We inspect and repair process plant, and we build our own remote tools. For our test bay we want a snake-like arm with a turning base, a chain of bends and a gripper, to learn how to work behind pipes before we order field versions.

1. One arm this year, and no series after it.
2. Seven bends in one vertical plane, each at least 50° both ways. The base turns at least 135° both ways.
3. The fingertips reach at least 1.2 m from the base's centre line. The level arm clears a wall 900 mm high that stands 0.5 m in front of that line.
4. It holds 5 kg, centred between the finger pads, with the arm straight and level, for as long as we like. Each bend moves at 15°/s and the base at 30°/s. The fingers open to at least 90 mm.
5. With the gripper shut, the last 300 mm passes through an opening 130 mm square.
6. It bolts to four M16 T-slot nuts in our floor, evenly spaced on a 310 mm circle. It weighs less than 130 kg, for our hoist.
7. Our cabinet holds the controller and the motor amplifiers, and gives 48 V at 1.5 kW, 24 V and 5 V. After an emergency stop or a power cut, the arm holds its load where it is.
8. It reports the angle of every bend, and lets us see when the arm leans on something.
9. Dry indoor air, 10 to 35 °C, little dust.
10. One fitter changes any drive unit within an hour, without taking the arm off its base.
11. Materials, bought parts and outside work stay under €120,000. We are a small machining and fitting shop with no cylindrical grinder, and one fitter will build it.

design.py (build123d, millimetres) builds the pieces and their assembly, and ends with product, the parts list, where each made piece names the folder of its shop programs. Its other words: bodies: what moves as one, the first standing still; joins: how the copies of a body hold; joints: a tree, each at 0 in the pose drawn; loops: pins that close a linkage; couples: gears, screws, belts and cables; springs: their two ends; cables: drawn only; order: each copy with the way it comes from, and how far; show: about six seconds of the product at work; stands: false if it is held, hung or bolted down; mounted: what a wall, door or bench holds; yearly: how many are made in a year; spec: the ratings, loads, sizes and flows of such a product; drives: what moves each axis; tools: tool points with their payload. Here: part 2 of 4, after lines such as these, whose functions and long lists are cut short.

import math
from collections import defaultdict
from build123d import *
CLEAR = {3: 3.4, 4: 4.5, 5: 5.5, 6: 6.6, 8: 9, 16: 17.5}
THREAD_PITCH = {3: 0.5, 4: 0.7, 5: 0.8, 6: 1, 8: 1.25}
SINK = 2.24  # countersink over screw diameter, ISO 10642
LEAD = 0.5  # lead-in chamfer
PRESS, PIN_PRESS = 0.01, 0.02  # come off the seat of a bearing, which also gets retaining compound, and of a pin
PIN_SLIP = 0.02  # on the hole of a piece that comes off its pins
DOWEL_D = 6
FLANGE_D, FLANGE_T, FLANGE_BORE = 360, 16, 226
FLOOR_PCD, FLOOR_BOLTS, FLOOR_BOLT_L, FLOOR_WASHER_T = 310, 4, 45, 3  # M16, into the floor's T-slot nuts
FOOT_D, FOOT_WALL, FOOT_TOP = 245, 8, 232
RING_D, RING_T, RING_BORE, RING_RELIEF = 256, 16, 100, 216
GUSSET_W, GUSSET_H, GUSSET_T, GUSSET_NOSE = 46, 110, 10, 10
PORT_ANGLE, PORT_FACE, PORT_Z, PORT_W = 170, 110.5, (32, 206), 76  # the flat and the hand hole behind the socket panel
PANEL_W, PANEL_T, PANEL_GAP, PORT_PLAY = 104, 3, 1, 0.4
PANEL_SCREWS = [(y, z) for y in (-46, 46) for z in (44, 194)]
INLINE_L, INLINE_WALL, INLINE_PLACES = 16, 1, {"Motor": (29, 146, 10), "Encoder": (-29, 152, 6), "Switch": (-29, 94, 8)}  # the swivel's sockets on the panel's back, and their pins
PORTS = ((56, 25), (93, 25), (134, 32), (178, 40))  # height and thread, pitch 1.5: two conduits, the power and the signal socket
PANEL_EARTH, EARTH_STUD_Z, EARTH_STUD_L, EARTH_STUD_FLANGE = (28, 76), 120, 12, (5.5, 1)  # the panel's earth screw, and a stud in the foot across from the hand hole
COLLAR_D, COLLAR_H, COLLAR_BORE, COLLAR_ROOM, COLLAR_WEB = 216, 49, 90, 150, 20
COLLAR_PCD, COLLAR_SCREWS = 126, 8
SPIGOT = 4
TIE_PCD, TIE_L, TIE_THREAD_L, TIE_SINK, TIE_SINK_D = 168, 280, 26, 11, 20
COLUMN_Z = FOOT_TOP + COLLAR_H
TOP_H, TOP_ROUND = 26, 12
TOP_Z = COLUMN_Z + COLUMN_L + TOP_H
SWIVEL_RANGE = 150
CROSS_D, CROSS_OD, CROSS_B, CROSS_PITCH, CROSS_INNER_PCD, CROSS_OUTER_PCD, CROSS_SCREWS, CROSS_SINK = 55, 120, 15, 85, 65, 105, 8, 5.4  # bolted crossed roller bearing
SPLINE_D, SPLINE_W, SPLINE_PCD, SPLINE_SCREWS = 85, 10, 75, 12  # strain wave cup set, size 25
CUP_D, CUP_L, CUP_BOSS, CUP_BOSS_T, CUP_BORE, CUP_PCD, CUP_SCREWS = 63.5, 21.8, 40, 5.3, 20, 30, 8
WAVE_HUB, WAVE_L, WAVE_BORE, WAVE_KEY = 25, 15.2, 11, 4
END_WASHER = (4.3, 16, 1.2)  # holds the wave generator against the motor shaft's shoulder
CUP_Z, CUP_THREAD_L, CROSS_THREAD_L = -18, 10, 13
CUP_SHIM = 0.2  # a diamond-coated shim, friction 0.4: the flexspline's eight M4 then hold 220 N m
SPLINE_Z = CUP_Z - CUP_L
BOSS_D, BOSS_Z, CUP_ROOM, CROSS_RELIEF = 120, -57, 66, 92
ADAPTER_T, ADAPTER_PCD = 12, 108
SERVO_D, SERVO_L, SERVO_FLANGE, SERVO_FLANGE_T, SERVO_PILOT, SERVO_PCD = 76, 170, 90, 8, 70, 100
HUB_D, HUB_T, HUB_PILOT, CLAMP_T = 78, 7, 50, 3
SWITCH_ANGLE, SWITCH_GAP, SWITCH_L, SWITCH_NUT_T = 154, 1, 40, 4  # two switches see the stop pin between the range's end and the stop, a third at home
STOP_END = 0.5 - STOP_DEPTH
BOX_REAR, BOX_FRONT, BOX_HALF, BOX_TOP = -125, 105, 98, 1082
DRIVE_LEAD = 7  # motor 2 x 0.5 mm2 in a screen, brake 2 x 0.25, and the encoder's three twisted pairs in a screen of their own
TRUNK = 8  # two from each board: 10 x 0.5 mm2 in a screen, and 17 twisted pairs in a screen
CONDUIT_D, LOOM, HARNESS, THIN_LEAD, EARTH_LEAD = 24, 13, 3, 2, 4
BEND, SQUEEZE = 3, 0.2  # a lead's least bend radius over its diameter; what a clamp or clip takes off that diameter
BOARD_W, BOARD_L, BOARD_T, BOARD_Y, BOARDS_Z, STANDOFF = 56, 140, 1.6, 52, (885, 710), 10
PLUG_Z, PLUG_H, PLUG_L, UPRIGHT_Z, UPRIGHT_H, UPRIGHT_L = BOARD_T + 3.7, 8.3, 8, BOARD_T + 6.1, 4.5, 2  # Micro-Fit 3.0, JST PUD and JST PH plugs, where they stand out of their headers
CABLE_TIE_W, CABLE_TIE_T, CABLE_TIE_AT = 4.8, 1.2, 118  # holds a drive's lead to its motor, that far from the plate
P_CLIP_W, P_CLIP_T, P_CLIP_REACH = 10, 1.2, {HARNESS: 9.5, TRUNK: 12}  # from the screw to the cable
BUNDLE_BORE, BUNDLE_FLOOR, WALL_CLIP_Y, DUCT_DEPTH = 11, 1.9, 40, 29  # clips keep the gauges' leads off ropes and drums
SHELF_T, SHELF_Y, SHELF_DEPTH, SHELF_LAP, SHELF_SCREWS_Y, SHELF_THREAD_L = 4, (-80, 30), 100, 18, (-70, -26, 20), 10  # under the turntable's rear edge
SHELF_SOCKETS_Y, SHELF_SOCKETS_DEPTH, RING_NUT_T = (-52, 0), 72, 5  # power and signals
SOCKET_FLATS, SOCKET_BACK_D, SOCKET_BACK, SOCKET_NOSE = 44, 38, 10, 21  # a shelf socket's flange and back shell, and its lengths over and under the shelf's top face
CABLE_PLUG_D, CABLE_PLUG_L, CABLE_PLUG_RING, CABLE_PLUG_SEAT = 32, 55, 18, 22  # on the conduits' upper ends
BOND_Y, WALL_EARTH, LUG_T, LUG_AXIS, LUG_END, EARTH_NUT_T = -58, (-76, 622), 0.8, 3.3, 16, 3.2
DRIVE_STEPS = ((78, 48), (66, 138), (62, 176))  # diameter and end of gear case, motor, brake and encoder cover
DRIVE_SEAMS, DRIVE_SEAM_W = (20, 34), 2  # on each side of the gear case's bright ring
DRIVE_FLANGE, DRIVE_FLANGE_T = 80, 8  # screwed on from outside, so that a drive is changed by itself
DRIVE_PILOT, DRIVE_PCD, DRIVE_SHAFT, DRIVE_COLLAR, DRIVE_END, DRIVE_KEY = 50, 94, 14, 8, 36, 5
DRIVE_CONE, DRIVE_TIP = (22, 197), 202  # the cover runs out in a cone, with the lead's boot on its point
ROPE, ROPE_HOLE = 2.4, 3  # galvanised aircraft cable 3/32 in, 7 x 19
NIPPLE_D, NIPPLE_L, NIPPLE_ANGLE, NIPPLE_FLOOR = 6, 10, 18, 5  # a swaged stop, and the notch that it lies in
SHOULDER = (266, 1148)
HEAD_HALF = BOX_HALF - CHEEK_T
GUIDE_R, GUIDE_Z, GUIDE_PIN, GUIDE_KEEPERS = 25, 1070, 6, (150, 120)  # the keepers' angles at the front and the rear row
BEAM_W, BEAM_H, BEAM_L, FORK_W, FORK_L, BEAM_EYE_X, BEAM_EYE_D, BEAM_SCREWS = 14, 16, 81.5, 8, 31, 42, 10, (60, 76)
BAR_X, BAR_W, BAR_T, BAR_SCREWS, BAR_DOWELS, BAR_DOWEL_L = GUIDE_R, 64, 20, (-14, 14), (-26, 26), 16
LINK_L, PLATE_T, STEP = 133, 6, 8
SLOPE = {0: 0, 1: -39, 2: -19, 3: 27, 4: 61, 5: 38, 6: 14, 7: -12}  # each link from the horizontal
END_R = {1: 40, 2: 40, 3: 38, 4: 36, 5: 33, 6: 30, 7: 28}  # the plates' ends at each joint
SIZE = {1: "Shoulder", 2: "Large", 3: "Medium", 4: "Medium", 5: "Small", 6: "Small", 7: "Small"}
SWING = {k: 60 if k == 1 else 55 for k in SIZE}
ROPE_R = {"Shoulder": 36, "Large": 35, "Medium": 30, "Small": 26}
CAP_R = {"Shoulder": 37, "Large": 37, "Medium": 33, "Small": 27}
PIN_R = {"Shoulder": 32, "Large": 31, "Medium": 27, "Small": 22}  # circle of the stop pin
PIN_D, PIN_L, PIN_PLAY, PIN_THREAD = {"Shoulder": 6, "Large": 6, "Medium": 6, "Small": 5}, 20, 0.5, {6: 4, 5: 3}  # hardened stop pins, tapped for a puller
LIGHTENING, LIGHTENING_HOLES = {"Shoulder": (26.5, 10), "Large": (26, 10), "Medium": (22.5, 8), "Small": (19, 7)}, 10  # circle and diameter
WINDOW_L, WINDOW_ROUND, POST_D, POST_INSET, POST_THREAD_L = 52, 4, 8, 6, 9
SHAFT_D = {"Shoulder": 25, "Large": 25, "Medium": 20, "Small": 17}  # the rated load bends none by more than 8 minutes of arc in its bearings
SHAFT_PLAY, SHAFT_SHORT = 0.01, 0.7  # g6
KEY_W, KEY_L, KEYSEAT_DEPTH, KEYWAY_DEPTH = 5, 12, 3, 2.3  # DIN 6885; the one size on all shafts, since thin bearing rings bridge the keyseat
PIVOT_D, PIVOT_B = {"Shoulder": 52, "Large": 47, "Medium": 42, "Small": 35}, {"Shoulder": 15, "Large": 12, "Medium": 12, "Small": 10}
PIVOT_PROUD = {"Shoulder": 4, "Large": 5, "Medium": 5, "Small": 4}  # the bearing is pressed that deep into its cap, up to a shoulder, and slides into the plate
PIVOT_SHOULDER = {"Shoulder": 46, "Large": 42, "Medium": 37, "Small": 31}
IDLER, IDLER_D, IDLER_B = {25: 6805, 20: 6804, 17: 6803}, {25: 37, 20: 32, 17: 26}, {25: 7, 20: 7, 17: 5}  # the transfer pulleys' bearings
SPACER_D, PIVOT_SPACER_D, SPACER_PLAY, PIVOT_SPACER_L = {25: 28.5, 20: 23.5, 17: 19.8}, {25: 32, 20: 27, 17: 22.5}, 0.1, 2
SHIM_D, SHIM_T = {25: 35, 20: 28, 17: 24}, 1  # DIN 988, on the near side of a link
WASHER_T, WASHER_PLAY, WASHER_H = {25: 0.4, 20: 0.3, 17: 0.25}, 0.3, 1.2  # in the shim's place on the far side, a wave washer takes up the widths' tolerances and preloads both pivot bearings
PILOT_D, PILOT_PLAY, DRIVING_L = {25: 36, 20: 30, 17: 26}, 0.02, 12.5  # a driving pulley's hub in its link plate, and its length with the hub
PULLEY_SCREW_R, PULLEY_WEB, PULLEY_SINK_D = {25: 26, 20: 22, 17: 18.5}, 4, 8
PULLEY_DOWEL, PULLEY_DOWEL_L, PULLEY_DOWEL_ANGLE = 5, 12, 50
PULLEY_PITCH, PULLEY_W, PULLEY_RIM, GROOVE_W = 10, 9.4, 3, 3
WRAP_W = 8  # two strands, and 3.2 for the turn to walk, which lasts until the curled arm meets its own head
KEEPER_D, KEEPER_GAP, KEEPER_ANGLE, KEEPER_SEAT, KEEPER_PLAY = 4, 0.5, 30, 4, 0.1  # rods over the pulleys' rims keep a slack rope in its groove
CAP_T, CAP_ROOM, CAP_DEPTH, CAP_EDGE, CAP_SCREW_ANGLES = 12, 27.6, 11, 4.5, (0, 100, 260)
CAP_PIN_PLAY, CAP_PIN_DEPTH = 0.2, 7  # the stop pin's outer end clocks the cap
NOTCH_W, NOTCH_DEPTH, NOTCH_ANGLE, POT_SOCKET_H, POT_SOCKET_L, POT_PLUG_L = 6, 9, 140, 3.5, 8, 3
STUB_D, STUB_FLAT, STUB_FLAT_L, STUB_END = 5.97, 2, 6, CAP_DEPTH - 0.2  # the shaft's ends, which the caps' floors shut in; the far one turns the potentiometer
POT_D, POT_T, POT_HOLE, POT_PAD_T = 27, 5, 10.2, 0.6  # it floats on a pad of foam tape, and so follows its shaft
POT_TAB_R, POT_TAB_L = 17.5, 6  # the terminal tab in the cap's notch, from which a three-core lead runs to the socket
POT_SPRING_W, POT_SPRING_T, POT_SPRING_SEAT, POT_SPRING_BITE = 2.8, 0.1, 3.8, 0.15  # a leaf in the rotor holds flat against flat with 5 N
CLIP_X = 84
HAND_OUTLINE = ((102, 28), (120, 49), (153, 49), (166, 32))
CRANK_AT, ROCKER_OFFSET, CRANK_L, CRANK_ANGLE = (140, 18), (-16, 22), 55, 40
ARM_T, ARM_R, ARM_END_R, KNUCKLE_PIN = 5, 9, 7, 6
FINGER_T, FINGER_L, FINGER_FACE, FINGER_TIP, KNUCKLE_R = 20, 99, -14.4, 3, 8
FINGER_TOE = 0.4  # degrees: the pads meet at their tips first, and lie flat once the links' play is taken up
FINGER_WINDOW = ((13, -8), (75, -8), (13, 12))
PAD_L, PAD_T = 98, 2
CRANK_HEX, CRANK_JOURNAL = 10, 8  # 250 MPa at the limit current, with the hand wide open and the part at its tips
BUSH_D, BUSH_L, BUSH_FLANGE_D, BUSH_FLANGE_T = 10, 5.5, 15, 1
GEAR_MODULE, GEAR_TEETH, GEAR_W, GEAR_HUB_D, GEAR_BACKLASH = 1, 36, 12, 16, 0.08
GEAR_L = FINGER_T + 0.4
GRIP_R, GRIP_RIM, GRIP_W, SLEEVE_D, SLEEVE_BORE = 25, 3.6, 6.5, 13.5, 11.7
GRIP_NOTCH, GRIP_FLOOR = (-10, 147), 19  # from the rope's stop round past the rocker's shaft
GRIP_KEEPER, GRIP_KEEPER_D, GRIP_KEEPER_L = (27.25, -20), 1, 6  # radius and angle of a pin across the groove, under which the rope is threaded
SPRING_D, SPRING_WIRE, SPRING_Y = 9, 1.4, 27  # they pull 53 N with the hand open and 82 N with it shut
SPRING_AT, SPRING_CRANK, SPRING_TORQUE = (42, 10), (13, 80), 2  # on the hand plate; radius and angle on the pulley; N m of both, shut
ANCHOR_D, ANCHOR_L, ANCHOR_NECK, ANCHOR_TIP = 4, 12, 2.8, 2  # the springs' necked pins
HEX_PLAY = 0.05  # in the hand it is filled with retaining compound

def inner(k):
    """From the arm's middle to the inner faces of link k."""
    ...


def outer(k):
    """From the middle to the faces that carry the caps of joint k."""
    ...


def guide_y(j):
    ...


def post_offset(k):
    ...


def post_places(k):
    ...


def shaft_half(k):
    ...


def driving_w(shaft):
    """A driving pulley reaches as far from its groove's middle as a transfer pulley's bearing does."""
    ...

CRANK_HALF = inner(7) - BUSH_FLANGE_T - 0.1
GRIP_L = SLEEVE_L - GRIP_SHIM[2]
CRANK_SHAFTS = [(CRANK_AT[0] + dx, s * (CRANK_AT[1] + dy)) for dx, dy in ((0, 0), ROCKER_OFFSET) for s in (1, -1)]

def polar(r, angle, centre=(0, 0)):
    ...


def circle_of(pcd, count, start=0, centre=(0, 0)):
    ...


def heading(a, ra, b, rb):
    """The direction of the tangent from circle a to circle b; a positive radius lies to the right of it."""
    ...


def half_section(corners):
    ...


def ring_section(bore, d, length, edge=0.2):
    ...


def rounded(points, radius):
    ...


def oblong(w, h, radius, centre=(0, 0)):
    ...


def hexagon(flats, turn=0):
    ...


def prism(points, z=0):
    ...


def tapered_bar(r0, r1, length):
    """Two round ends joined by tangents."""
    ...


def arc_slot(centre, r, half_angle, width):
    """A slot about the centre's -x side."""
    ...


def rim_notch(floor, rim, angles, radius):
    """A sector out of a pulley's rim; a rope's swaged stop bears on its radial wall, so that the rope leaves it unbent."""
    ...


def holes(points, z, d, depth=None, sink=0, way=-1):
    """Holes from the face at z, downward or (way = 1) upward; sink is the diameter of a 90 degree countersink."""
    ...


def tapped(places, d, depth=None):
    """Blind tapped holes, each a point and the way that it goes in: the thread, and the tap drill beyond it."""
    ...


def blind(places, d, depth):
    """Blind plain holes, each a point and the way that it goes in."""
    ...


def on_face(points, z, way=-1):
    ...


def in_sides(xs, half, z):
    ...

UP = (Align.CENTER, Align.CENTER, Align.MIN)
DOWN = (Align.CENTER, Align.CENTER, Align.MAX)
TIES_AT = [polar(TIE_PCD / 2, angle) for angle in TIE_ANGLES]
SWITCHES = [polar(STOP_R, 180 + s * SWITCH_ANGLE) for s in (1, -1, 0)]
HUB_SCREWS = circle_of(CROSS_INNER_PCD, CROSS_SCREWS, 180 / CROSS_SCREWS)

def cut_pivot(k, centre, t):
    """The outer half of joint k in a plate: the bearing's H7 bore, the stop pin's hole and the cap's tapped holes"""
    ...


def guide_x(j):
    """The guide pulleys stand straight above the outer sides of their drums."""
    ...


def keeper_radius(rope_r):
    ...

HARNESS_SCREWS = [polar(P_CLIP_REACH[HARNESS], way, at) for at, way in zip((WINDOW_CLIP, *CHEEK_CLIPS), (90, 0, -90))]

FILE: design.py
BAR_HOLES = [(guide_x(j) - BAR_X + (-x if j % 2 else x), s * guide_y(j)) for j in range(1, 9) for s in (-1, 1) for x in BEAM_SCREWS]
BAR_EDGE_HOLES, BAR_EDGE_DOWELS = [in_sides(xs, HEAD_HALF, BAR_T / 2) for xs in (BAR_SCREWS, BAR_DOWELS)]
BAR_DOWEL_DEPTH = BAR_DOWEL_L / 2 + 1


def make_cross_bar():
    """Carries the sixteen tension beams; two dowels at each end take their moment"""
    with BuildPart() as part:
        Box(BAR_W, 2 * HEAD_HALF, BAR_T, align=UP)
        holes(BAR_HOLES, BAR_T, 5)
        tapped(BAR_EDGE_HOLES, 6)
        blind(BAR_EDGE_DOWELS, DOWEL_D - PIN_PRESS, BAR_DOWEL_DEPTH)
    return part.part


def beam_fork():
    return oblong(2 * FORK_L, FORK_W, 3.2)


def make_tension_beam():
    """A forked bending beam: the tendon's pull on its pulley strains the webs over and under the eye"""
    with BuildPart() as part:
        with Locations((-BEAM_H / 2, 0, 0)):
            Box(BEAM_L + BEAM_H / 2, BEAM_W, BEAM_H, align=(Align.MIN, Align.CENTER, Align.CENTER))
        extrude(beam_fork(), BEAM_H / 2, both=True, mode=Mode.SUBTRACT)
        holes([(x, 0) for x in BEAM_SCREWS], BEAM_H / 2, CLEAR[5])
        for x, d in ((0, GUIDE_PIN - PIN_PRESS), (BEAM_EYE_X, BEAM_EYE_D)):
            with Locations(Location((x, 0, 0), (90, 0, 0))):
                Hole(d / 2)
    return part.part


# ---------------------------------------------------------------- arm
def pulley_screws(size):
    return [(0, s * PULLEY_SCREW_R[SHAFT_D[size]]) for s in (1, -1)]


def pulley_dowel(size, way=1):
    """In the link plate, or (way = -1) in the pulley, which lies face to face with it."""
    return polar(PULLEY_SCREW_R[SHAFT_D[size]], way * PULLEY_DOWEL_ANGLE)


def stop_slot(k):
    """Circle, half angle and width."""
    return PIN_R[SIZE[k]], SWING[k] + 1, PIN_D[SIZE[k]] + PIN_PLAY


def keeper_places(k):
    return [polar(keeper_radius(ROPE_R[SIZE[k]]), s * KEEPER_ANGLE) for s in (1, -1)]


def cut_root(k):
    """The inner half of joint k in a link plate: the stop slot, and the holes for the driving pulley's hub, screws and dowel, the keepers and the posts"""
    size = SIZE[k]
    holes([(0, 0)], PLATE_T, PILOT_D[SHAFT_D[size]], sink=PILOT_D[SHAFT_D[size]] + 0.6)
    extrude(arc_slot((0, 0), *stop_slot(k)), PLATE_T, dir=(0, 0, 1), mode=Mode.SUBTRACT)
    holes(pulley_screws(size), PLATE_T, 4)
    holes([pulley_dowel(size)], PLATE_T, PULLEY_DOWEL - PIN_PRESS)
    blind(on_face(keeper_places(k), 0, 1), KEEPER_D + KEEPER_PLAY, KEEPER_SEAT)
    holes(post_places(k), PLATE_T, CLEAR[4], sink=4 * SINK)


def clip_screw(k):
    """For the harness's clip, on the far plate's lower rail"""
    return CLIP_X, post_offset(k)


def link_outline(k):
    return tapered_bar(END_R[k], END_R[k + 1], LINK_L)


def link_window(k):
    return oblong(WINDOW_L, 2 * (post_offset(k) - POST_INSET), WINDOW_ROUND, (LINK_L / 2, 0))


def make_link_plate(k):
    with BuildPart() as part:
        extrude(link_outline(k), PLATE_T, dir=(0, 0, 1))
        extrude(link_window(k), PLATE_T, mode=Mode.SUBTRACT)
        cut_root(k)
        cut_pivot(k + 1, (LINK_L, 0), PLATE_T)
        holes([clip_screw(k)], PLATE_T, 4)
    return part.part


def hand_outline():
    r = END_R[7]
    with BuildSketch() as sketch:
        with BuildLine():
            Polyline((0, -r), *[(x, -y) for x, y in HAND_OUTLINE], *HAND_OUTLINE[::-1], (0, r))
            ThreePointArc((0, r), (-r, 0), (0, -r))
        make_face()
        fillet(sketch.vertices().filter_by(lambda v: v.X > r), 10)
    return sketch.sketch


def make_hand_plate():
    with BuildPart() as part:
        extrude(hand_outline(), PLATE_T, dir=(0, 0, 1))
        cut_root(7)
        holes(CRANK_SHAFTS, PLATE_T, BUSH_D)
        holes([SPRING_AT], PLATE_T, ANCHOR_D - PIN_PRESS)
    return part.part


def rod_section(d, length):
    return [(0, 0), (d / 2, 0, LEAD), (d / 2, length, LEAD), (0, length)]


def make_post(k):
    with BuildPart() as part:
        revolve(half_section(rod_section(POST_D, 2 * inner(k))), Axis.Z)
        tapped(on_face([(0, 0)], 0, 1) + on_face([(0, 0)], 2 * inner(k)), 4, POST_THREAD_L)
    return part.part


def keeper_length(half):
    return 2 * (half + KEEPER_SEAT - LEAD)


def make_keeper(half):
    """It lies in blind holes, between two plates whose inner faces are that far from the middle"""
    with BuildPart() as part:
        revolve(half_section(rod_section(KEEPER_D, keeper_length(half))), Axis.Z)
    return part.part


def shaft_section(k):
    half, end = shaft_half(k), outer(k) + STUB_END
    far = [((SHAFT_D[SIZE[k]] - SHAFT_PLAY) / 2, half, LEAD), (STUB_D / 2, half), (STUB_D / 2, end, LEAD), (0, end)]
    return [(r, -z, *edge) for r, z, *edge in reversed(far)] + far


def make_joint_shaft(k):
    """Keyed to both driving pulleys of its link, it ties the sides against twisting, and its D-shaped end turns the potentiometer.
    The keyseat runs from end to end, so that with the caps off it is pushed out of the built arm either way"""
    with BuildPart() as part:
        revolve(half_section(shaft_section(k)), Axis.Z)
        with Locations((SHAFT_D[SIZE[k]] / 2, 0, 0)):
            Box(2 * KEYSEAT_DEPTH, KEY_W, 2 * shaft_half(k), mode=Mode.SUBTRACT)
        with Locations((STUB_FLAT + STUB_D / 2, 0, outer(k) + STUB_END)):
            Box(STUB_D, STUB_D, STUB_FLAT_L, align=DOWN, mode=Mode.SUBTRACT)
    return part.part


def grooved_rim(rope_r, rim, width, middle, groove):
    """A pulley's rim from z = 0 up, with its rope groove."""
    top, floor = rope_r + rim, rope_r - ROPE / 2
    return [(top, 0, 0.3), (top, middle - groove / 2), (floor, middle - groove / 2), (floor, middle + groove / 2), (top, middle + groove / 2), (top, width, 0.3)]


def driving_section(size):
    shaft = SHAFT_D[size]
    w, hub = driving_w(shaft), (PILOT_D[shaft] - PILOT_PLAY) / 2
    return [(shaft / 2, w - DRIVING_L, 0.3), (hub, w - DRIVING_L, LEAD), (hub, 0), *grooved_rim(ROPE_R[size], PULLEY_RIM, w, PULLEY_PITCH / 2, GROOVE_W), (shaft / 2, w, 0.3)]


def driving_notch(size):
    """Floor, rim, angles and corner radius."""
    return ROPE_R[size] - NIPPLE_FLOOR, ROPE_R[size] + PULLEY_RIM, (-NIPPLE_ANGLE, NIPPLE_ANGLE), 2


def make_driving_pulley(size):
    """Lies on a link plate with z = 0, piloted in it by its hub; it alone fits shaft and key.
    Its notch is open to the link's window, and a keeper on each side of it holds the rope in the groove"""
    shaft = SHAFT_D[size]
    w = driving_w(shaft)
    with BuildPart() as part:
        revolve(half_section(driving_section(size)), Axis.Z)
        with Locations((0, 0, w)):
            Box(shaft / 2 + KEYWAY_DEPTH, KEY_W, DRIVING_L, align=(Align.MIN, Align.CENTER, Align.MAX), mode=Mode.SUBTRACT)
        extrude(rim_notch(*driving_notch(size)), w, dir=(0, 0, 1), mode=Mode.SUBTRACT)
        with Locations(*[(x, y, w) for x, y in pulley_screws(size)]):
            CounterBoreHole(CLEAR[4] / 2, PULLEY_SINK_D / 2, w - PULLEY_WEB)
        holes([pulley_dowel(size, -1)], w, PULLEY_DOWEL + PIN_SLIP)
    return part.part


def transfer_section(size):
    shaft = SHAFT_D[size]
    lip, seat, hole = (PULLEY_W - IDLER_B[shaft]) / 2, (IDLER_D[shaft] - PRESS) / 2, IDLER_D[shaft] / 2 - 1.5
    return [(hole, 0), *grooved_rim(ROPE_R[size], PULLEY_RIM, PULLEY_W, PULLEY_W / 2, WRAP_W), (seat, PULLEY_W, LEAD), (seat, lip), (hole, lip)]


def make_transfer_pulley(size):
    """Its groove takes a full turn of rope."""
    with BuildPart() as part:
        revolve(half_section(transfer_section(size)), Axis.Z)
        holes(circle_of(2 * LIGHTENING[size][0], LIGHTENING_HOLES), PULLEY_W, LIGHTENING[size][1])
    return part.part


def make_spacer(shaft, outside, length):
    with BuildPart() as part:
        revolve(half_section(ring_section(shaft + SPACER_PLAY, outside[shaft], length)), Axis.Z)
    return part.part


def cap_section(size):
    seat, shoulder, proud = (PIVOT_D[size] - PRESS) / 2, PIVOT_SHOULDER[size] / 2, PIVOT_PROUD[size]
    return [(seat, 0, 0.3), (CAP_R[size], 0, 0.3), (CAP_R[size], CAP_T, LEAD), (0, CAP_T), (0, CAP_DEPTH), (CAP_ROOM / 2, CAP_DEPTH), (CAP_ROOM / 2, proud + LEAD), (shoulder, proud + LEAD), (shoulder, proud), (seat, proud)]


def make_joint_cap(size):
    """The disc on a joint: it carries the pivot bearing, which pilots it in the plate, and covers stop pin and potentiometer."""
    with BuildPart() as part:
        revolve(half_section(cap_section(size)), Axis.Z)
        with Locations(Rot(0, 0, NOTCH_ANGLE)):
            Box(CAP_R[size], NOTCH_W, NOTCH_DEPTH, align=(Align.MIN, Align.CENTER, Align.MIN), mode=Mode.SUBTRACT)
        blind(on_face([(-PIN_R[size], 0)], 0, 1), PIN_D[size] + CAP_PIN_PLAY, CAP_PIN_DEPTH)
        holes([polar(CAP_R[size] - CAP_EDGE, a) for a in CAP_SCREW_ANGLES], CAP_T, CLEAR[3], sink=3 * SINK)
    return part.part


# ---------------------------------------------------------------- gripper
CRANK_SHAFT_END = inner(7) + PLATE_T - 1
CRANK_SHAFT = [(0, -CRANK_SHAFT_END), (CRANK_JOURNAL / 2 - 0.02, -CRANK_SHAFT_END, LEAD), (CRANK_JOURNAL / 2 - 0.02, -CRANK_HALF), (CRANK_HEX / 2 + 1, -CRANK_HALF, 1), (CRANK_HEX / 2 + 1, CRANK_HALF, 1),
               (CRANK_JOURNAL / 2 - 0.02, CRANK_HALF), (CRANK_JOURNAL / 2 - 0.02, CRANK_SHAFT_END, LEAD), (0, CRANK_SHAFT_END)]


def make_crank_shaft():
    with BuildPart() as part:
        revolve(half_section(CRANK_SHAFT), Axis.Z)
        extrude(prism(hexagon(CRANK_HEX)), CRANK_SHAFT_END, both=True, mode=Mode.INTERSECT)
    return part.part


def finger_arm_outline():
    return tapered_bar(ARM_R, ARM_END_R, CRANK_L)


def make_finger_arm():
    with BuildPart() as part:
        extrude(finger_arm_outline(), ARM_T, dir=(0, 0, 1))
        extrude(prism(hexagon(CRANK_HEX + HEX_PLAY)), ARM_T, mode=Mode.SUBTRACT)
        holes([(CRANK_L, 0)], ARM_T, KNUCKLE_PIN - PIN_PRESS)
    return part.part


GEAR_TIP_R = GEAR_MODULE * (GEAR_TEETH + 2) / 2
GEAR_HEX_TURN = 90 / GEAR_TEETH  # a quarter of a tooth, so that two equal gears mesh with their cranks in mirror image
GEAR_BLANK = [(CRANK_HEX / 2, -GEAR_L / 2), (GEAR_HUB_D / 2, -GEAR_L / 2, LEAD), (GEAR_HUB_D / 2, -GEAR_W / 2), (GEAR_TIP_R, -GEAR_W / 2), (GEAR_TIP_R, GEAR_W / 2), (GEAR_HUB_D / 2, GEAR_W / 2),
              (GEAR_HUB_D / 2, GEAR_L / 2, LEAD), (CRANK_HEX / 2, GEAR_L / 2)]


def tooth_gaps():
    """Involute gaps, 20 degrees; a tooth points along +x."""
    pitch_r, pressure = GEAR_MODULE * GEAR_TEETH / 2, math.radians(20)
    base_r, root_r = pitch_r * math.cos(pressure), pitch_r - 1.25 * GEAR_MODULE
    involute = lambda a: math.tan(a) - a
    half = lambda r: math.degrees(math.pi / 2 / GEAR_TEETH + GEAR_BACKLASH / 2 / pitch_r - involute(pressure) + involute(math.acos(min(base_r / r, 1))))
    with BuildSketch() as gap:
        with BuildLine():
            radii = (root_r, pitch_r, GEAR_TIP_R + 0.1)
            for s in (1, -1):
                ThreePointArc(*[polar(r, s * half(r)) for r in radii])
            for r in radii[::2]:
                Line(polar(r, half(r)), polar(r, -half(r)))
        make_face()
    return [Rot(0, 0, (i + 0.5) * 360 / GEAR_TEETH) * gap.sketch.face() for i in range(GEAR_TEETH)]


def make_finger_gear():
    with BuildPart() as part:
        revolve(half_section(GEAR_BLANK), Axis.Z)
        extrude(tooth_gaps(), GEAR_W / 2, both=True, mode=Mode.SUBTRACT)
        extrude(prism(hexagon(CRANK_HEX + HEX_PLAY, GEAR_HEX_TURN)), GEAR_L, both=True, mode=Mode.SUBTRACT)
    return part.part


GRIP_PULLEY = [(CRANK_HEX / 2, 0), *grooved_rim(GRIP_R, GRIP_RIM, GRIP_W, GRIP_W / 2, GROOVE_W), (SLEEVE_D / 2, GRIP_W), (SLEEVE_D / 2, GRIP_L, 0.3), (CRANK_HEX / 2, GRIP_L)]
GRIP_SECTOR = GRIP_FLOOR, GRIP_R + GRIP_RIM, GRIP_NOTCH, 3
SPRING_ENDS = SPRING_AT, polar(SPRING_CRANK[0], CRANK_ANGLE + SPRING_CRANK[1], CRANK_AT)  # on the upper crank's side


def make_grip_pulley():
    """Its crank points along +x"""
    with BuildPart() as part:
        revolve(half_section(GRIP_PULLEY), Axis.Z)
        extrude(prism(hexagon(CRANK_HEX + HEX_PLAY)), GRIP_L, mode=Mode.SUBTRACT)
        extrude(rim_notch(*GRIP_SECTOR), GRIP_W, dir=(0, 0, 1), mode=Mode.SUBTRACT)
        holes([polar(*SPRING_CRANK)], GRIP_W, ANCHOR_D - PIN_PRESS)
        holes([polar(*GRIP_KEEPER)], GRIP_W, GRIP_KEEPER_D + KEEPER_PLAY)
    return part.part


def make_sleeve(length):
    with BuildPart() as part:
        revolve(half_section(ring_section(SLEEVE_BORE, SLEEVE_D, length)), Axis.Z)
    return part.part


KNUCKLE_BORE = KNUCKLE_PIN + 0.05
FINGER_HEEL = FINGER_FACE + FINGER_L * math.tan(math.radians(FINGER_TOE))


def finger_outline():
    tip, heel = (FINGER_L, FINGER_FACE + FINGER_TIP), (0, FINGER_HEEL)
    back = polar(KNUCKLE_R, heading(tip, 0, ROCKER_OFFSET, -KNUCKLE_R) - 90, ROCKER_OFFSET)
    rear = polar(KNUCKLE_R, heading(heel, 0, ROCKER_OFFSET, KNUCKLE_R) + 90, ROCKER_OFFSET)
    with BuildSketch() as sketch:
        with BuildLine():
            Polyline(rear, (-KNUCKLE_R, FINGER_HEEL + KNUCKLE_R), heel, (FINGER_L, FINGER_FACE), tip, back)
            ThreePointArc(back, polar(KNUCKLE_R, 135, ROCKER_OFFSET), rear)
        make_face()
    return sketch.sketch


def finger_window():
    return rounded(FINGER_WINDOW, 3.2)


def make_finger():
    with BuildPart() as part:
        extrude(finger_outline(), FINGER_T, dir=(0, 0, 1))
        extrude(finger_window(), FINGER_T, dir=(0, 0, 1), mode=Mode.SUBTRACT)
        holes([(0, 0), ROCKER_OFFSET], FINGER_T, KNUCKLE_BORE)
    return part.part


def make_finger_pad():
    with BuildPart() as part:
        extrude(oblong(PAD_L, FINGER_T, 1), PAD_T)
    return part.part


# ---------------------------------------------------------------- bought parts
def make_screw(standard, d, length):
    """ISO 4762 cap, ISO 7380 button, ISO 10642 countersunk or ISO 4017 hexagon head."""
    shank = [(0, -length), (d / 2, -length, 0.1 * d)]
    head_d = {3: 5.5, 4: 7, 5: 8.5, 6: 10, 8: 13, 16: 24}[d]
    head, top = {"ISO4762": ([(d / 2, 0), (head_d / 2, 0), (head_d / 2, d, 0.1 * d), (0, d)], d),
                 "ISO7380": ([(d / 2, 0), (0.875 * d, 0), (0.875 * d, 0.1 * d), (0.7 * d, 0.35 * d), (0.45 * d, 0.55 * d), (0, 0.55 * d)], 0.55 * d),
                 "ISO10642": ([(d / 2, d * (1 - SINK) / 2), (d * SINK / 2, 0), (0, 0)], 0),
                 "ISO4026": ([(d / 2, 0), (0, 0)], 0), "ISO4017": ([(d / 2, 0), (0, 0)], 0)}[standard]
    with BuildPart() as part:
        revolve(half_section(shank + head), Axis.Z)
        if standard == "ISO4017":
            extrude(prism(hexagon(head_d)), 0.625 * d)
        else:
            extrude(prism(hexagon({"ISO4762": 0.8, "ISO4026": 0.5}.get(standard, 0.62) * d), top), -0.4 * d, mode=Mode.SUBTRACT)
    return part.part


def make_floor_bolt():
    return make_screw("ISO4017", 16, FLANGE_T + FLOOR_WASHER_T)


def make_tie_rod():
    return make_turned([(0, -TIE_L), (4, -TIE_L, 0.6), (4, 0, 0.6), (0, 0)])


def make_nut(thread, flats, height):
    with BuildPart() as part:
        extrude(prism(hexagon(flats)), height)
        Hole(thread / 2)
    return part.part


def make_turned(corners):
    with BuildPart() as part:
        revolve(half_section(corners), Axis.Z)
    return part.part


def make_dowel(d, length):
    return make_turned([(0, 0), (d / 2, 0, 0.1 * d), (d / 2, length, 0.1 * d), (0, length)])


def make_pull_dowel(d):
    with BuildPart() as part:
        add(make_dowel(d, PIN_L))
        holes([(0, 0)], PIN_L, PIN_THREAD[d] - THREAD_PITCH[PIN_THREAD[d]], 2 * PIN_THREAD[d])
    return part.part


def make_spring_anchor():
    """Its neck is at z = 0, its shank runs to -z."""
    r, neck = ANCHOR_D / 2, ANCHOR_NECK / 2
    return make_turned([(0, ANCHOR_TIP - ANCHOR_L), (r, ANCHOR_TIP - ANCHOR_L, 0.4), (r, -0.8), (neck, -0.8), (neck, 0.8), (r, 0.8), (r, ANCHOR_TIP, 0.4), (0, ANCHOR_TIP)])


def make_grip_spring():
    loop, length = (SPRING_D - SPRING_WIRE) / 2, math.dist(*SPRING_ENDS)
    eye = loop - (SPRING_WIRE + ANCHOR_NECK) / 2
    with BuildPart() as part:
        with Locations((0, 0, eye + loop - SPRING_WIRE)):
            Cylinder(SPRING_D / 2, length - 2 * (eye + loop - SPRING_WIRE), align=UP)
            Cylinder(SPRING_D / 2 - SPRING_WIRE, length, align=UP, mode=Mode.SUBTRACT)
        with Locations(*[Location((0, 0, z), (90, 0, 0)) for z in (eye, length - eye)]):
            Torus(loop, SPRING_WIRE / 2)
    return part.part


def make_block(width, height, length):
    with BuildPart() as part:
        Box(width, height, length, align=UP)
    return part.part


def make_friction_shim():
    with BuildPart() as part:
        add(make_ring(CUP_BORE + 0.2, CUP_BOSS, CUP_SHIM))
        holes(circle_of(CUP_PCD, CUP_SCREWS), CUP_SHIM, CLEAR[4])
    return part.part


def make_ring(bore, d, length):
    return make_turned([(bore / 2, 0), (d / 2, 0), (d / 2, length), (bore / 2, length)])


def make_inner_ring(bore, d, width):
    shoulder = bore / 2 + 0.16 * (d - bore)
    return make_turned([(bore / 2, 0, 0.3), (shoulder, 0), (shoulder, width), (bore / 2, width, 0.3)])


def make_outer_ring(bore, d, width):
    shoulder = bore / 2 + 0.18 * (d - bore)
    return make_turned([(shoulder, 0), (d / 2, 0, 0.3), (d / 2, width, 0.3), (shoulder, width)])


def make_cross_ring(outside):
    r, v, mid = CROSS_PITCH / 2, 4.2, CROSS_B / 2
    with BuildPart() as part:
        if outside:
            revolve(half_section([(r + 0.25, 0), (CROSS_OD / 2, 0, 0.7), (CROSS_OD / 2, CROSS_B, 0.7), (r + 0.25, CROSS_B), (r + 0.25, mid + v), (r + 0.25 + v, mid), (r + 0.25, mid - v)]), Axis.Z)
            with Locations(*[(x, y, CROSS_B) for x, y in circle_of(CROSS_OUTER_PCD, CROSS_SCREWS)]):
                CounterBoreHole(CLEAR[5] / 2, 4.75, CROSS_SINK)
        else:
            revolve(half_section([(CROSS_D / 2, 0, 0.7), (r - 0.25, 0), (r - 0.25, mid - v), (r, mid - v), (r + v, mid), (r, mid + v), (r - 0.25, mid + v), (r - 0.25, CROSS_B), (CROSS_D / 2, CROSS_B, 0.7)]), Axis.Z)
            holes(HUB_SCREWS, CROSS_B, 5)
    return part.part


def make_circular_spline():
    with BuildPart() as part:
        revolve(half_section([(CUP_D / 2 + 0.06, 0), (SPLINE_D / 2, 0, 0.8), (SPLINE_D / 2, SPLINE_W, 0.8), (CUP_D / 2 + 0.06, SPLINE_W)]), Axis.Z)
        holes(circle_of(SPLINE_PCD, SPLINE_SCREWS), SPLINE_W, CLEAR[4])
    return part.part


def make_flexspline():
    r, boss, low = CUP_D / 2 - 0.2, CUP_BOSS / 2, -CUP_L
    with BuildPart() as part:
        revolve(half_section([(CUP_BORE / 2, low), (boss, low), (boss, low + 0.4), (r - 0.4, low + 0.4, 2.6), (r - 0.4, -0.8), (r, 0), (r, SPLINE_W), (r - 1.15, SPLINE_W),
                              (r - 1.15, low + 1.15, 2.3), (boss, low + 1.15), (boss, low + CUP_BOSS_T), (CUP_BORE / 2, low + CUP_BOSS_T)]), Axis.Z)
        holes(circle_of(CUP_PCD, CUP_SCREWS), 0, CLEAR[4])
    return part.part


def make_wave_generator():
    with BuildPart() as part:
        Cylinder(0.475 * CUP_D, SPLINE_W - 0.3, align=UP)
        Cylinder(WAVE_HUB / 2, WAVE_L, align=UP)
        Hole(WAVE_BORE / 2)
        with Locations((WAVE_BORE / 2, 0, 0)):
            Box(3.6, WAVE_KEY, WAVE_L, align=UP, mode=Mode.SUBTRACT)
    return part.part


SERVO_Z = BOSS_Z - ADAPTER_T
SERVO_SHOULDER, SERVO_END = SPLINE_Z - WAVE_L - SERVO_Z, SPLINE_Z - SERVO_Z - 0.5

def make_swivel_motor_case():
    with BuildPart() as part:
        revolve(half_section([(0, -SERVO_L), (SERVO_D / 2, -SERVO_L, 3), (SERVO_D / 2, 0), (SERVO_PILOT / 2 - 0.01, 0), (SERVO_PILOT / 2 - 0.01, 3, LEAD), (0, 3)]), Axis.Z)
        extrude(oblong(SERVO_FLANGE, SERVO_FLANGE, 6), -SERVO_FLANGE_T)
        holes([(0, 0)], 3, 15.2, 23)
        holes(circle_of(SERVO_PCD, 4, 45), 0, CLEAR[6])
    return part.part


def make_swivel_motor_shaft():
    with BuildPart() as part:
        revolve(half_section([(0, -19.9), (7.5, -19.9), (7.5, SERVO_SHOULDER), (WAVE_BORE / 2 - 0.01, SERVO_SHOULDER), (WAVE_BORE / 2 - 0.01, SERVO_END, LEAD), (0, SERVO_END)]), Axis.Z)
        with Locations((WAVE_BORE / 2, 0, SERVO_SHOULDER + 1)):
            Box(3, WAVE_KEY - 0.02, 12, align=UP)
        holes([(0, 0)], SERVO_END, 4, 12)
    return part.part


def make_drive_case():
    """Its mounting face is z = 0, its body runs to -z, and its lead leaves by the boot on its end."""
    gear_r = DRIVE_STEPS[0][0] / 2
    steps = [(gear_r, 0)] + [corner for z in DRIVE_SEAMS for corner in ((gear_r, DRIVE_SEAM_W / 2 - z), (gear_r - DRIVE_SEAM_W / 2, -z), (gear_r, -DRIVE_SEAM_W / 2 - z))]
    for (d, end), (next_d, _) in zip(DRIVE_STEPS, DRIVE_STEPS[1:]):
        steps += [(d / 2, -end, 1.5), (next_d / 2, -end)]
    steps += [(d / 2, -end) for d, end in (DRIVE_STEPS[-1], DRIVE_CONE)]
    with BuildPart() as part:
        extrude(oblong(DRIVE_FLANGE, DRIVE_FLANGE, 8), -DRIVE_FLANGE_T)
        Hole(DRIVE_PILOT / 2)
        revolve(half_section([*steps, (7, -DRIVE_CONE[1]), (6, -DRIVE_TIP), (0, -DRIVE_TIP), (0, -20), (10.1, -20), (10.1, 5), (DRIVE_PILOT / 2 - 0.01, 5, 1), (DRIVE_PILOT / 2 - 0.01, 0)]), Axis.Z)
        holes(circle_of(DRIVE_PCD, 4, 45), 0, CLEAR[5], DRIVE_FLANGE_T)
    return part.part


def make_drive_output():
    with BuildPart() as part:
        revolve(half_section([(0, -19.9), (10, -19.9), (10, DRIVE_COLLAR), (DRIVE_SHAFT / 2 - 0.01, DRIVE_COLLAR), (DRIVE_SHAFT / 2 - 0.01, DRIVE_END, LEAD), (0, DRIVE_END)]), Axis.Z)
        with Locations((DRIVE_SHAFT / 2, 0, DRIVE_COLLAR + 2)):
            Box(4, DRIVE_KEY - 0.02, 22, align=UP)
    return part.part


def make_guide_wheel():
    return make_turned([(6.1, 0), *grooved_rim(GUIDE_R, PULLEY_RIM, FORK_W - 1.5, FORK_W / 2 - 0.75, GROOVE_W), (6.1, FORK_W - 1.5), (6.1, FORK_W - 3), (7.6, FORK_W - 3), (7.6, 1.5), (6.1, 1.5)])


def make_guide_hub():
    return make_turned([(GUIDE_PIN / 2, -0.75), (6, -0.75), (6, 1.55), (7.55, 1.55), (7.55, FORK_W - 3.05), (6, FORK_W - 3.05), (6, FORK_W - 0.75), (GUIDE_PIN / 2, FORK_W - 0.75)])


def make_gauge():
    with BuildPart() as part:
        Box(14, 10, 0.8, align=DOWN)
    return part.part


def make_pot_housing():
    hole = POT_HOLE / 2
    with BuildPart() as part:
        revolve(half_section([(hole, 0), (POT_D / 2, 0), (POT_D / 2, POT_T), (hole, POT_T), (hole, POT_T - 1), (7.1, POT_T - 1), (7.1, 1), (hole, 1)]), Axis.Z)
        with Locations((POT_TAB_R - POT_TAB_L / 2, 0, 0)):
            Box(POT_TAB_L, NOTCH_W - 0.6, 3.3, align=UP)
    return part.part


POT_ROTOR_L = POT_T - 0.5


def make_pot_rotor():
    with BuildPart() as part:
        revolve(half_section([(0, 0), (5, 0), (5, 1.05), (7, 1.05), (7, POT_T - 1.05), (5, POT_T - 1.05), (5, POT_ROTOR_L), (0, POT_ROTOR_L)]), Axis.Z)
        with BuildSketch():
            Circle(3)
            with Locations((STUB_FLAT + 3, 0)):
                Rectangle(6, 6, mode=Mode.SUBTRACT)
            Rectangle(POT_SPRING_SEAT, POT_SPRING_W, align=(Align.MAX, Align.CENTER))
        extrude(amount=POT_T, mode=Mode.SUBTRACT)
    return part.part


def make_pot_spring():
    """A bowed leaf in the rotor's bore, across from the flat; its slope leads the shaft in."""
    foot, crown, ends = -POT_SPRING_SEAT, POT_SPRING_BITE - STUB_D / 2 - POT_SPRING_T, (0.2, POT_ROTOR_L - 0.2)
    with BuildPart() as part:
        with BuildSketch(Plane.XZ):
            with BuildLine():
                for t in (0, POT_SPRING_T):
                    ThreePointArc((foot + t, ends[0]), (crown + t, POT_ROTOR_L / 2), (foot + t, ends[1]))
                for z in ends:
                    Line((foot, z), (foot + POT_SPRING_T, z))
            make_face()
        extrude(amount=POT_SPRING_W / 2, both=True)
    return part.part


def make_wave_washer(shaft):
    """Three waves."""
    rise = (WASHER_H - WASHER_T[shaft]) / 2
    rims = [Edge.make_spline([(*polar(d / 2, a), rise + rise * math.cos(math.radians(3 * a))) for a in range(0, 360, 10)], periodic=True) for d in (shaft + WASHER_PLAY, SHIM_D[shaft])]
    with BuildPart() as part:
        extrude(Face.make_surface_from_curves(*rims), WASHER_T[shaft], dir=(0, 0, 1))
    return part.part


def make_clip(bore):
    with BuildPart() as part:
        Box(12, 10, 1.2, align=UP)
        with Locations(Location((0, 0, BUNDLE_FLOOR + bore / 2), (0, 90, 0))):
            Cylinder(bore / 2 + 1.2, 5)
            Cylinder(bore / 2, 5, mode=Mode.SUBTRACT)
    return part.part


def make_crank_bush():
    """Rolled from lined strip; its flange lies on z = 0, its shank runs to -z."""
    with BuildPart() as part:
        with Locations((0, 0, BUSH_FLANGE_T - BUSH_L)):
            Cylinder(BUSH_D / 2, BUSH_L, align=UP)
        chamfer(part.edges().filter_by(GeomType.CIRCLE).sort_by(Axis.Z)[0], 0.6, 0.6 * math.tan(math.radians(20)), reference=part.faces().filter_by(GeomType.CYLINDER)[0])
        Cylinder(BUSH_FLANGE_D / 2, BUSH_FLANGE_T, align=UP)
        Hole(CRANK_JOURNAL / 2)
        fillet(part.edges().filter_by(GeomType.CIRCLE).group_by(Axis.Z)[-1].sort_by(SortBy.RADIUS)[0], 0.9 * BUSH_FLANGE_T)
        with Locations((0, -BUSH_FLANGE_D / 2, 0)):
            Box(0.18, BUSH_FLANGE_D, 3 * BUSH_L, mode=Mode.SUBTRACT)  # the strip's joint
    return part.part


def clip_height(lead):
    return P_CLIP_T + lead / 2


def make_p_clip(lead):
    r = (lead - SQUEEZE) / 2
    with BuildPart() as part:
        extrude(tapered_bar(P_CLIP_W / 2, P_CLIP_W / 2, P_CLIP_REACH[lead]).rotate(Axis.Z, 90), 2 * P_CLIP_T, dir=(0, 0, 1))
        with Locations((0, P_CLIP_REACH[lead], 0)):
            Box(P_CLIP_W, P_CLIP_W, 2 * P_CLIP_T, align=(Align.CENTER, Align.MIN, Align.MIN), mode=Mode.SUBTRACT)
        with Locations(Location((0, P_CLIP_REACH[lead], clip_height(lead)), (0, 90, 0))):
            Cylinder(r + P_CLIP_T, P_CLIP_W)
            Cylinder(r, P_CLIP_W, mode=Mode.SUBTRACT)
        holes([(0, 0)], 2 * P_CLIP_T, 4.4)
    return part.part


MOTOR_R = DRIVE_STEPS[1][0] / 2
TIED_AT = MOTOR_R + DRIVE_LEAD / 2


def make_cable_tie():
    """Drawn tight round a motor and the lead that lies on its +x side."""
    with BuildPart() as part:
        extrude(tapered_bar(MOTOR_R + CABLE_TIE_T, DRIVE_LEAD / 2 + CABLE_TIE_T, TIED_AT), CABLE_TIE_W, dir=(0, 0, 1))
        with Locations((-MOTOR_R, 0, CABLE_TIE_W / 2)):
            Box(5, 7, 7, align=(Align.MAX, Align.CENTER, Align.CENTER))
        extrude(tapered_bar(MOTOR_R, DRIVE_LEAD / 2, TIED_AT), CABLE_TIE_W, dir=(0, 0, 1), mode=Mode.SUBTRACT)
    return part.part


def plug_width(pins):
    """Of a Micro-Fit 3.0 plug."""
    return 1.5 * pins + 0.85


def make_plug(width, height, length, lead):
    """Its lead runs along z, and its key or latch looks to +y."""
    with BuildPart() as part:
        Box(width, height, length, align=UP)
        with Locations((0, height / 2, 0)):
            Box(0.4 * height, 0.5 * height, length, align=UP)
        Hole(min(lead + 0.2, TRUNK) / 2)
    return part.part


def make_inline_socket(pins):
    """In its holder, which is stuck on by a narrow side."""
    return make_block(plug_width(pins) + 2 * INLINE_WALL, PLUG_H + 2 * INLINE_WALL, INLINE_L)


def make_standoff(thread, flats, length):
    with BuildPart() as part:
        extrude(prism(hexagon(flats)), length)
        Cylinder(thread / 2, 2 * thread, align=DOWN)
        holes([(0, 0)], length, thread, min(length - 1, 2.5 * thread))
    return part.part


def make_fitting(thread, flats, body_d, length, bore):
    """A conduit fitting or a socket: its thread points to -z."""
    with BuildPart() as part:
        extrude(prism(hexagon(flats)), 5)
        revolve(half_section([(0, -10), (thread / 2, -10, 1), (thread / 2, 0), (body_d / 2, 0), (body_d / 2, length, 2), (0, length)]), Axis.Z)
        holes([(0, 0)], length, CONDUIT_D + 0.2, length - 8)
        if bore:
            Hole(bore / 2)
    return part.part


def make_shelf_socket(thread):
    """Its flange lies on the shelf at z = 0, under its potted back shell; its thread points to -z and takes the nut and the plug's ring."""
    with BuildPart() as part:
        extrude(prism(hexagon(SOCKET_FLATS, 30)), 5)
        revolve(half_section([(0, -SOCKET_NOSE), (thread / 2, -SOCKET_NOSE, 1), (thread / 2, 0), (SOCKET_BACK_D / 2, 0), (SOCKET_BACK_D / 2, SOCKET_BACK, 1), (0, SOCKET_BACK)]), Axis.Z)
    return part.part


CABLE_PLUG_Z = -SHELF_T - RING_NUT_T - 1
CABLE_PLUG_THREAD = SOCKET_NOSE + CABLE_PLUG_Z


def make_cable_plug(thread):
    """Its ring opens to +z, and its back shell grips a conduit."""
    ring, seat = thread / 2 + 3, CABLE_PLUG_SEAT - CABLE_PLUG_L
    return make_turned([(0, -CABLE_PLUG_THREAD), (thread / 2, -CABLE_PLUG_THREAD), (thread / 2, 0), (ring, 0, 1), (ring, -CABLE_PLUG_RING, 2), (CABLE_PLUG_D / 2, -CABLE_PLUG_RING),
                        (CABLE_PLUG_D / 2, -CABLE_PLUG_L, 2), (CONDUIT_D / 2, -CABLE_PLUG_L), (CONDUIT_D / 2, seat), (0, seat)])


def make_weld_stud():
    r, t = EARTH_STUD_FLANGE[0] / 2, EARTH_STUD_FLANGE[1]
    return make_turned([(0, 0), (r, 0), (r, t), (2, t), (2, EARTH_STUD_L, 0.4), (0, EARTH_STUD_L)])


def make_bond_lug():
    with BuildPart() as part:
        extrude(tapered_bar(4, 2.5, 12), LUG_T, dir=(0, 0, 1))
        with Locations(Location((LUG_END - 4, 0, LUG_AXIS), (0, 90, 0))):
            Cylinder(3, 8)
        Hole(2.15)
    return part.part


# ---------------------------------------------------------------- putting it together
PLACES, BODIES, JOINS, JOINTS, COUPLES, LOOPS, CABLES, ORDER = defaultdict(list), defaultdict(list), [], [], [], [], [], []
SCREW_NAMES = {"ISO4762": "Cap screw", "ISO7380": "Button screw", "ISO10642": "Countersunk screw", "ISO4026": "Set screw"}
RING_NUTS = {25: "Fitting nut", 32: "Socket nut", 40: "Large socket nut"}
STANDARD = {}
X, Y, Z = Vector(1, 0, 0), Vector(0, 1, 0), Vector(0, 0, 1)
FLIP = Rot(180, 0, 0)
SIDES = (-1, 1)


def put(piece, place, body):
    PLACES[piece].append(place)
    BODIES[body].append(f"{piece}-{len(PLACES[piece])}")
    return BODIES[body][-1]


def copies(piece, shape):
    return [place * shape for place in PLACES[piece]]


def spot(place, x=0, y=0, z=0):
    return (place * Pos(x, y, z)).position


def axis(place, x=0, y=0, z=1):
    return spot(place, x, y, z) - place.position


def listed(v):
    return [round(c, 4) + 0.0 for c in v]


def fit(names, way, travel):
    """A step of the order: these copies come from that way."""
    return {"put": [names] if isinstance(names, str) else list(names), "from": listed(way), "travel": travel}


def first(*names):
    return {"put": list(names)}


def aside(name, steps, way, travel):
    """A group that is built aside, and the step that brings it in."""
    return [{"group": name, "steps": steps}, fit("@" + name, way, travel)]


def screws(standard, d, length, frame, points, z, body):
    """Screws whose heads bear at z of the frame, and the step that drives them."""
    piece = f"{SCREW_NAMES[standard]} M{d}x{length}"
    STANDARD[piece] = f"{standard} M{d}x{length}"
    return fit([put(piece, frame * Pos(x, y, z), body) for x, y in points], axis(frame), length + 2)


def dowel(d, length, place, body, *seats):
    piece = f"Dowel {d}x{length}"
    STANDARD[piece] = f"ISO2338 {d}x{length}"
    name = put(piece, place, body)
    JOINS.extend([name, seat, "press"] for seat in seats)
    return name


def stop_pin(d, length, place, body, seat):
    name = put(f"Stop pin {d}x{length}", place, body)
    JOINS.append([name, seat, "press"])
    return name


def spring_anchor(place, body, seat):
    name = put("Spring anchor", place, body)
    JOINS.append([name, seat, "press"])
    return fit(name, axis(place), 10)


def nipple(centre, r, angle, y, body):
    """A rope's stop against the wall of a notch at that angle; with a positive r the rope comes to it clockwise."""
    place = turned_up(polar(abs(r), angle, centre), angle - math.copysign(90, r)) * Pos(0, y, 0) * Rot(0, 90, 0)
    return put("Rope nipple", place, body)


def stuck(piece, place, body, seat):
    """A clip, stuck on at z = 0 of its place."""
    name = put(piece, place, body)
    JOINS.append([name, seat, "glue"])
    return fit(name, axis(place), 10)


def harness_clip(place, body):
    """The steps for a P-clip and its screw."""
    return [fit(put("Harness clip", place, body), axis(place), 10), screws("ISO7380", 4, 8, place, [(0, 0)], 2 * P_CLIP_T, body)]


def bearing(kind, place, inner_body, outer_body, seat):
    rings = put(f"{kind} bearing inner ring", place, inner_body), put(f"{kind} bearing outer ring", place, outer_body)
    JOINS.append([rings[1], seat, "press"])
    return rings


def hinge(name, on, at, way, limits=None, moves=None):
    JOINTS.append({"name": name, "type": "hinge", "on": on, "moves": moves or name, "at": listed(at), "axis": listed(way), **({"range": list(limits)} if limits else {})})


def cable(d, finish, points):
    CABLES.append({"d": d, "finish": finish, "through": [[body, listed(Vector(at)), listed(Vector(way).normalized())] for body, at, way in points]})


def outward(s, y):
    """A frame at y from the middle on side s, its z looking out."""
    return Pos(0, s * y, 0) * Rot(-90 * s, 0, 0)


def inward(s, y):
    return Pos(0, s * y, 0) * Rot(90 * s, 0, 0)


def seen(s, points):
    """Points (x, z) of the arm's plane in an outward frame."""
    return [(x, -s * z) for x, z in points]


def turned_up(at, angle):
    """A frame in the arm's plane, its x raised by the angle."""
    return Location((at[0], 0, at[1]), (0, -angle, 0))


def facing_front(x):
    return Plane((x, 0, 0), x_dir=Y, z_dir=X).location


def link(k):
    return f"link {k}" if k else "turret"


CENTRES = {1: SHOULDER}
for n in range(1, 7):
    CENTRES[n + 1] = polar(LINK_L, SLOPE[n], CENTRES[n])
LINKS = {k: turned_up(at, SLOPE[k]) for k, at in CENTRES.items()}
CARRIERS = {k: turned_up(at, SLOPE[k - 1]) for k, at in CENTRES.items()}
PORT = Rot(0, 0, PORT_ANGLE)
TOP = Pos(0, 0, TOP_Z)
WALL = facing_front(BOX_REAR)
BACK = WALL * Rot(0, 180, 0)
BOARDS = {(s, i): BACK * Pos(-s * BOARD_Y, z, STANDOFF) * Rot(0, 0, 90 + 90 * s) for s in SIDES for i, z in enumerate(BOARDS_Z)}
PANEL = PORT * facing_front(PORT_FACE)
INLINE = {name: PANEL * Pos(y, z, -plug_width(pins) / 2 - INLINE_WALL) * Rot(90, 0, 0) * Rot(0, 0, math.copysign(90, y)) for name, (y, z, pins) in INLINE_PLACES.items()}
EARTH_STUD = PORT * facing_front(FOOT_WALL - FOOT_D / 2) * Pos(0, EARTH_STUD_Z) * Rot(0, 0, -90)
FOOT_LUG, WALL_LUG = EARTH_STUD * Pos(0, 0, EARTH_STUD_FLANGE[1] + EARTH_NUT_T), BACK * Pos(-WALL_EARTH[0], WALL_EARTH[1]) * Rot(0, 0, -90)
PANEL_LUGS = [PANEL * Pos(*PANEL_EARTH, -n * LUG_T) * FLIP * Rot(0, 0, 90 + 180 * n) for n in (0, 1)]
HEAD_CLIPS = [face * Pos(x, flip * z) * Rot(0, 0, turn) for (x, z), (face, flip, turn) in zip(HARNESS_SCREWS, ((outward(1, BOX_HALF), -1, 0), (inward(1, HEAD_HALF), 1, 90), (inward(1, HEAD_HALF), 1, 0)))]
DRIVES, OUTER_PLATES, SPRINGS = {}, {}, []


def link_clip(k):
    return LINKS[k] * outward(1, inner(k) + PLATE_T) * Pos(*clip_screw(k))


def lifts(j, s):
    """The lifting tendons change sides from link to link, so that their pull doesn't bend the arm sideways."""
    return (s < 0) == (j % 2 == 1)


def winch(j, s):
    return f"winch {j} {'up' if lifts(j, s) else 'down'}"


def build_foot():
    flange, tube, ring = put("Foot flange", Pos(), "base"), put("Foot tube", PORT * Pos(0, 0, FLANGE_T), "base"), put("Foot ring", Pos(0, 0, FOOT_TOP - RING_T), "base")
    stud = put("Earth stud", EARTH_STUD, "base")
    ORDER.extend([first(flange), fit(tube, Z, 20), fit(stud, axis(EARTH_STUD), 10), fit(ring, Z, 20)])
    JOINS.append([stud, tube, "weld"])  # by capacitor discharge, and masked from the paint
    JOINS.extend([[tube, flange, "weld"], [ring, tube, "weld"]])  # MIG fillets
    for i in range(4):
        frame = Rot(0, 0, 45 + 90 * i)
        gusset = put("Gusset", frame * Pos(FOOT_D / 2, GUSSET_T / 2, FLANGE_T) * Rot(90, 0, 0), "base")
        JOINS.extend([[gusset, flange, "weld"], [gusset, tube, "weld"]])
        ORDER.append(fit(gusset, axis(frame, 1, 0, 0), 70))
    bolts = circle_of(FLOOR_PCD, FLOOR_BOLTS)
    ORDER.extend([fit([put("Floor washer", Pos(x, y, FLANGE_T), "base") for x, y in bolts], Z, 10), fit([put("Floor bolt", Pos(x, y, FLANGE_T + FLOOR_WASHER_T), "base") for x, y in bolts], Z, FLOOR_BOLT_L + 2)])
    ORDER.extend([fit(put("Collar", Pos(0, 0, FOOT_TOP), "base"), Z, 20), screws("ISO4762", 8, 35, Pos(0, 0, FOOT_TOP), circle_of(COLLAR_PCD, COLLAR_SCREWS), COLLAR_WEB, "base"),
                  fit([put("Tie rod", Pos(x, y, TOP_Z - 2), "base") for x, y in TIES_AT], Z, 30), fit(put("Column", Pos(0, 0, COLUMN_Z), "base"), Z, 280)])


def build_panel():
    panel, out = put("Socket panel", PANEL, "base"), axis(PANEL)
    steps = [first(panel)]
    for (z, size), piece in zip(PORTS, ("Conduit fitting", "Conduit fitting", "Power socket", "Signal socket")):
        place = PANEL * Pos(0, z)
        steps += [fit(put(piece, place * Pos(0, 0, PANEL_T), "base"), out, 15), fit(put(RING_NUTS[size], place * FLIP, "base"), -out, 12)]
    for name, place in INLINE.items():
        socket = put(f"{name} socket", place * Pos(0, 0, -INLINE_L), "base")
        JOINS.append([socket, panel, "glue"])
        steps += [fit(socket, -out, 20), fit(put(f"{name} plug", place * Pos(0, 0, 0.1), "base"), -Z, 10)]
    steps += [screws("ISO7380", 4, 8, PANEL, [PANEL_EARTH], PANEL_T, "base"), *[fit(put("Bond lug", lug, "base"), -out, 10) for lug in PANEL_LUGS], fit(put("Earth nut", PANEL_LUGS[1] * Pos(0, 0, LUG_T), "base"), -out, 10)]
    ORDER.extend(fit(put(piece, FOOT_LUG * Pos(0, 0, z), "base"), out, 15) for piece, z in (("Earth nut", -EARTH_NUT_T), ("Bond lug", 0), ("Earth nut", LUG_T)))
    ORDER.extend([*aside("socket panel", steps, out, 45), screws("ISO7380", 5, 10, PANEL, PANEL_SCREWS, PANEL_T, "base")])


def build_swivel():
    gear, servo, cross = TOP * Pos(0, 0, SPLINE_Z) * FLIP, TOP * Pos(0, 0, SERVO_Z), TOP * Pos(0, 0, -CROSS_B)
    under = TOP * FLIP
    output = [first(put("Output hub", TOP, "turret")), fit([put("Swivel bearing inner ring", cross, "turret"), put("Swivel bearing outer ring", cross, "base")], -Z, 30),
              fit(put("Friction shim", TOP * Pos(0, 0, CUP_Z), "turret"), -Z, 10), fit(put("Flexspline", gear, "turret"), -Z, 10), fit(put("Clamp ring", gear * Pos(0, 0, CUP_BOSS_T - CUP_L), "turret"), -Z, 35),
              screws("ISO4762", 4, 16, gear, circle_of(CUP_PCD, CUP_SCREWS), CUP_BOSS_T - CUP_L + CLAMP_T, "turret")]
    motor = [first(put("Swivel motor case", servo, "base"), put("Swivel motor shaft", servo, "swivel rotor")), fit(put("Motor adapter", servo, "base"), Z, 40),
             screws("ISO4762", 6, 16, servo * FLIP, circle_of(SERVO_PCD, 4, 45), SERVO_FLANGE_T, "base"), fit(put("Wave generator", gear, "swivel rotor"), Z, 20),
             fit(put("End washer", TOP * Pos(0, 0, SPLINE_Z), "swivel rotor"), Z, 10), screws("ISO4762", 4, 10, TOP, [(0, 0)], SPLINE_Z + END_WASHER[2], "swivel rotor")]
    steps = [first(put("Column cap", TOP, "base")), *aside("swivel output", output, Z, 55), screws("ISO4762", 5, 20, TOP, circle_of(CROSS_OUTER_PCD, CROSS_SCREWS), -CROSS_SINK, "base"),
             fit(put("Circular spline", gear, "base"), -Z, 25), screws("ISO4762", 4, 20, gear, circle_of(SPLINE_PCD, SPLINE_SCREWS), SPLINE_W, "base"),
             *aside("swivel motor", motor, -Z, 30), screws("ISO4762", 5, 25, under, circle_of(ADAPTER_PCD, 4), -SERVO_Z, "base"),
             fit([put("Limit switch", TOP * Pos(x, y, STOP_END - SWITCH_GAP - SWITCH_L), "base") for x, y in SWITCHES], -Z, 60),
             fit([put("Switch nut", TOP * Pos(x, y, -TOP_H - SPIGOT - SWITCH_NUT_T), "base") for x, y in SWITCHES], -Z, 40)]
    ORDER.extend([*aside("swivel", steps, Z, 260), fit([put("Tie nut", TOP * Pos(x, y, -TIE_SINK), "base") for x, y in TIES_AT], Z, 15)])
    hinge("swivel", "base", TOP.position, Z, (-SWIVEL_RANGE, SWIVEL_RANGE), "turret")
    hinge("swivel rotor", "base", TOP.position, Z)
    COUPLES.append({"follows": "swivel rotor", "drive": "swivel", "ratio": -100, "between": ["Wave generator-1", "Flexspline-1"], "unit": True})
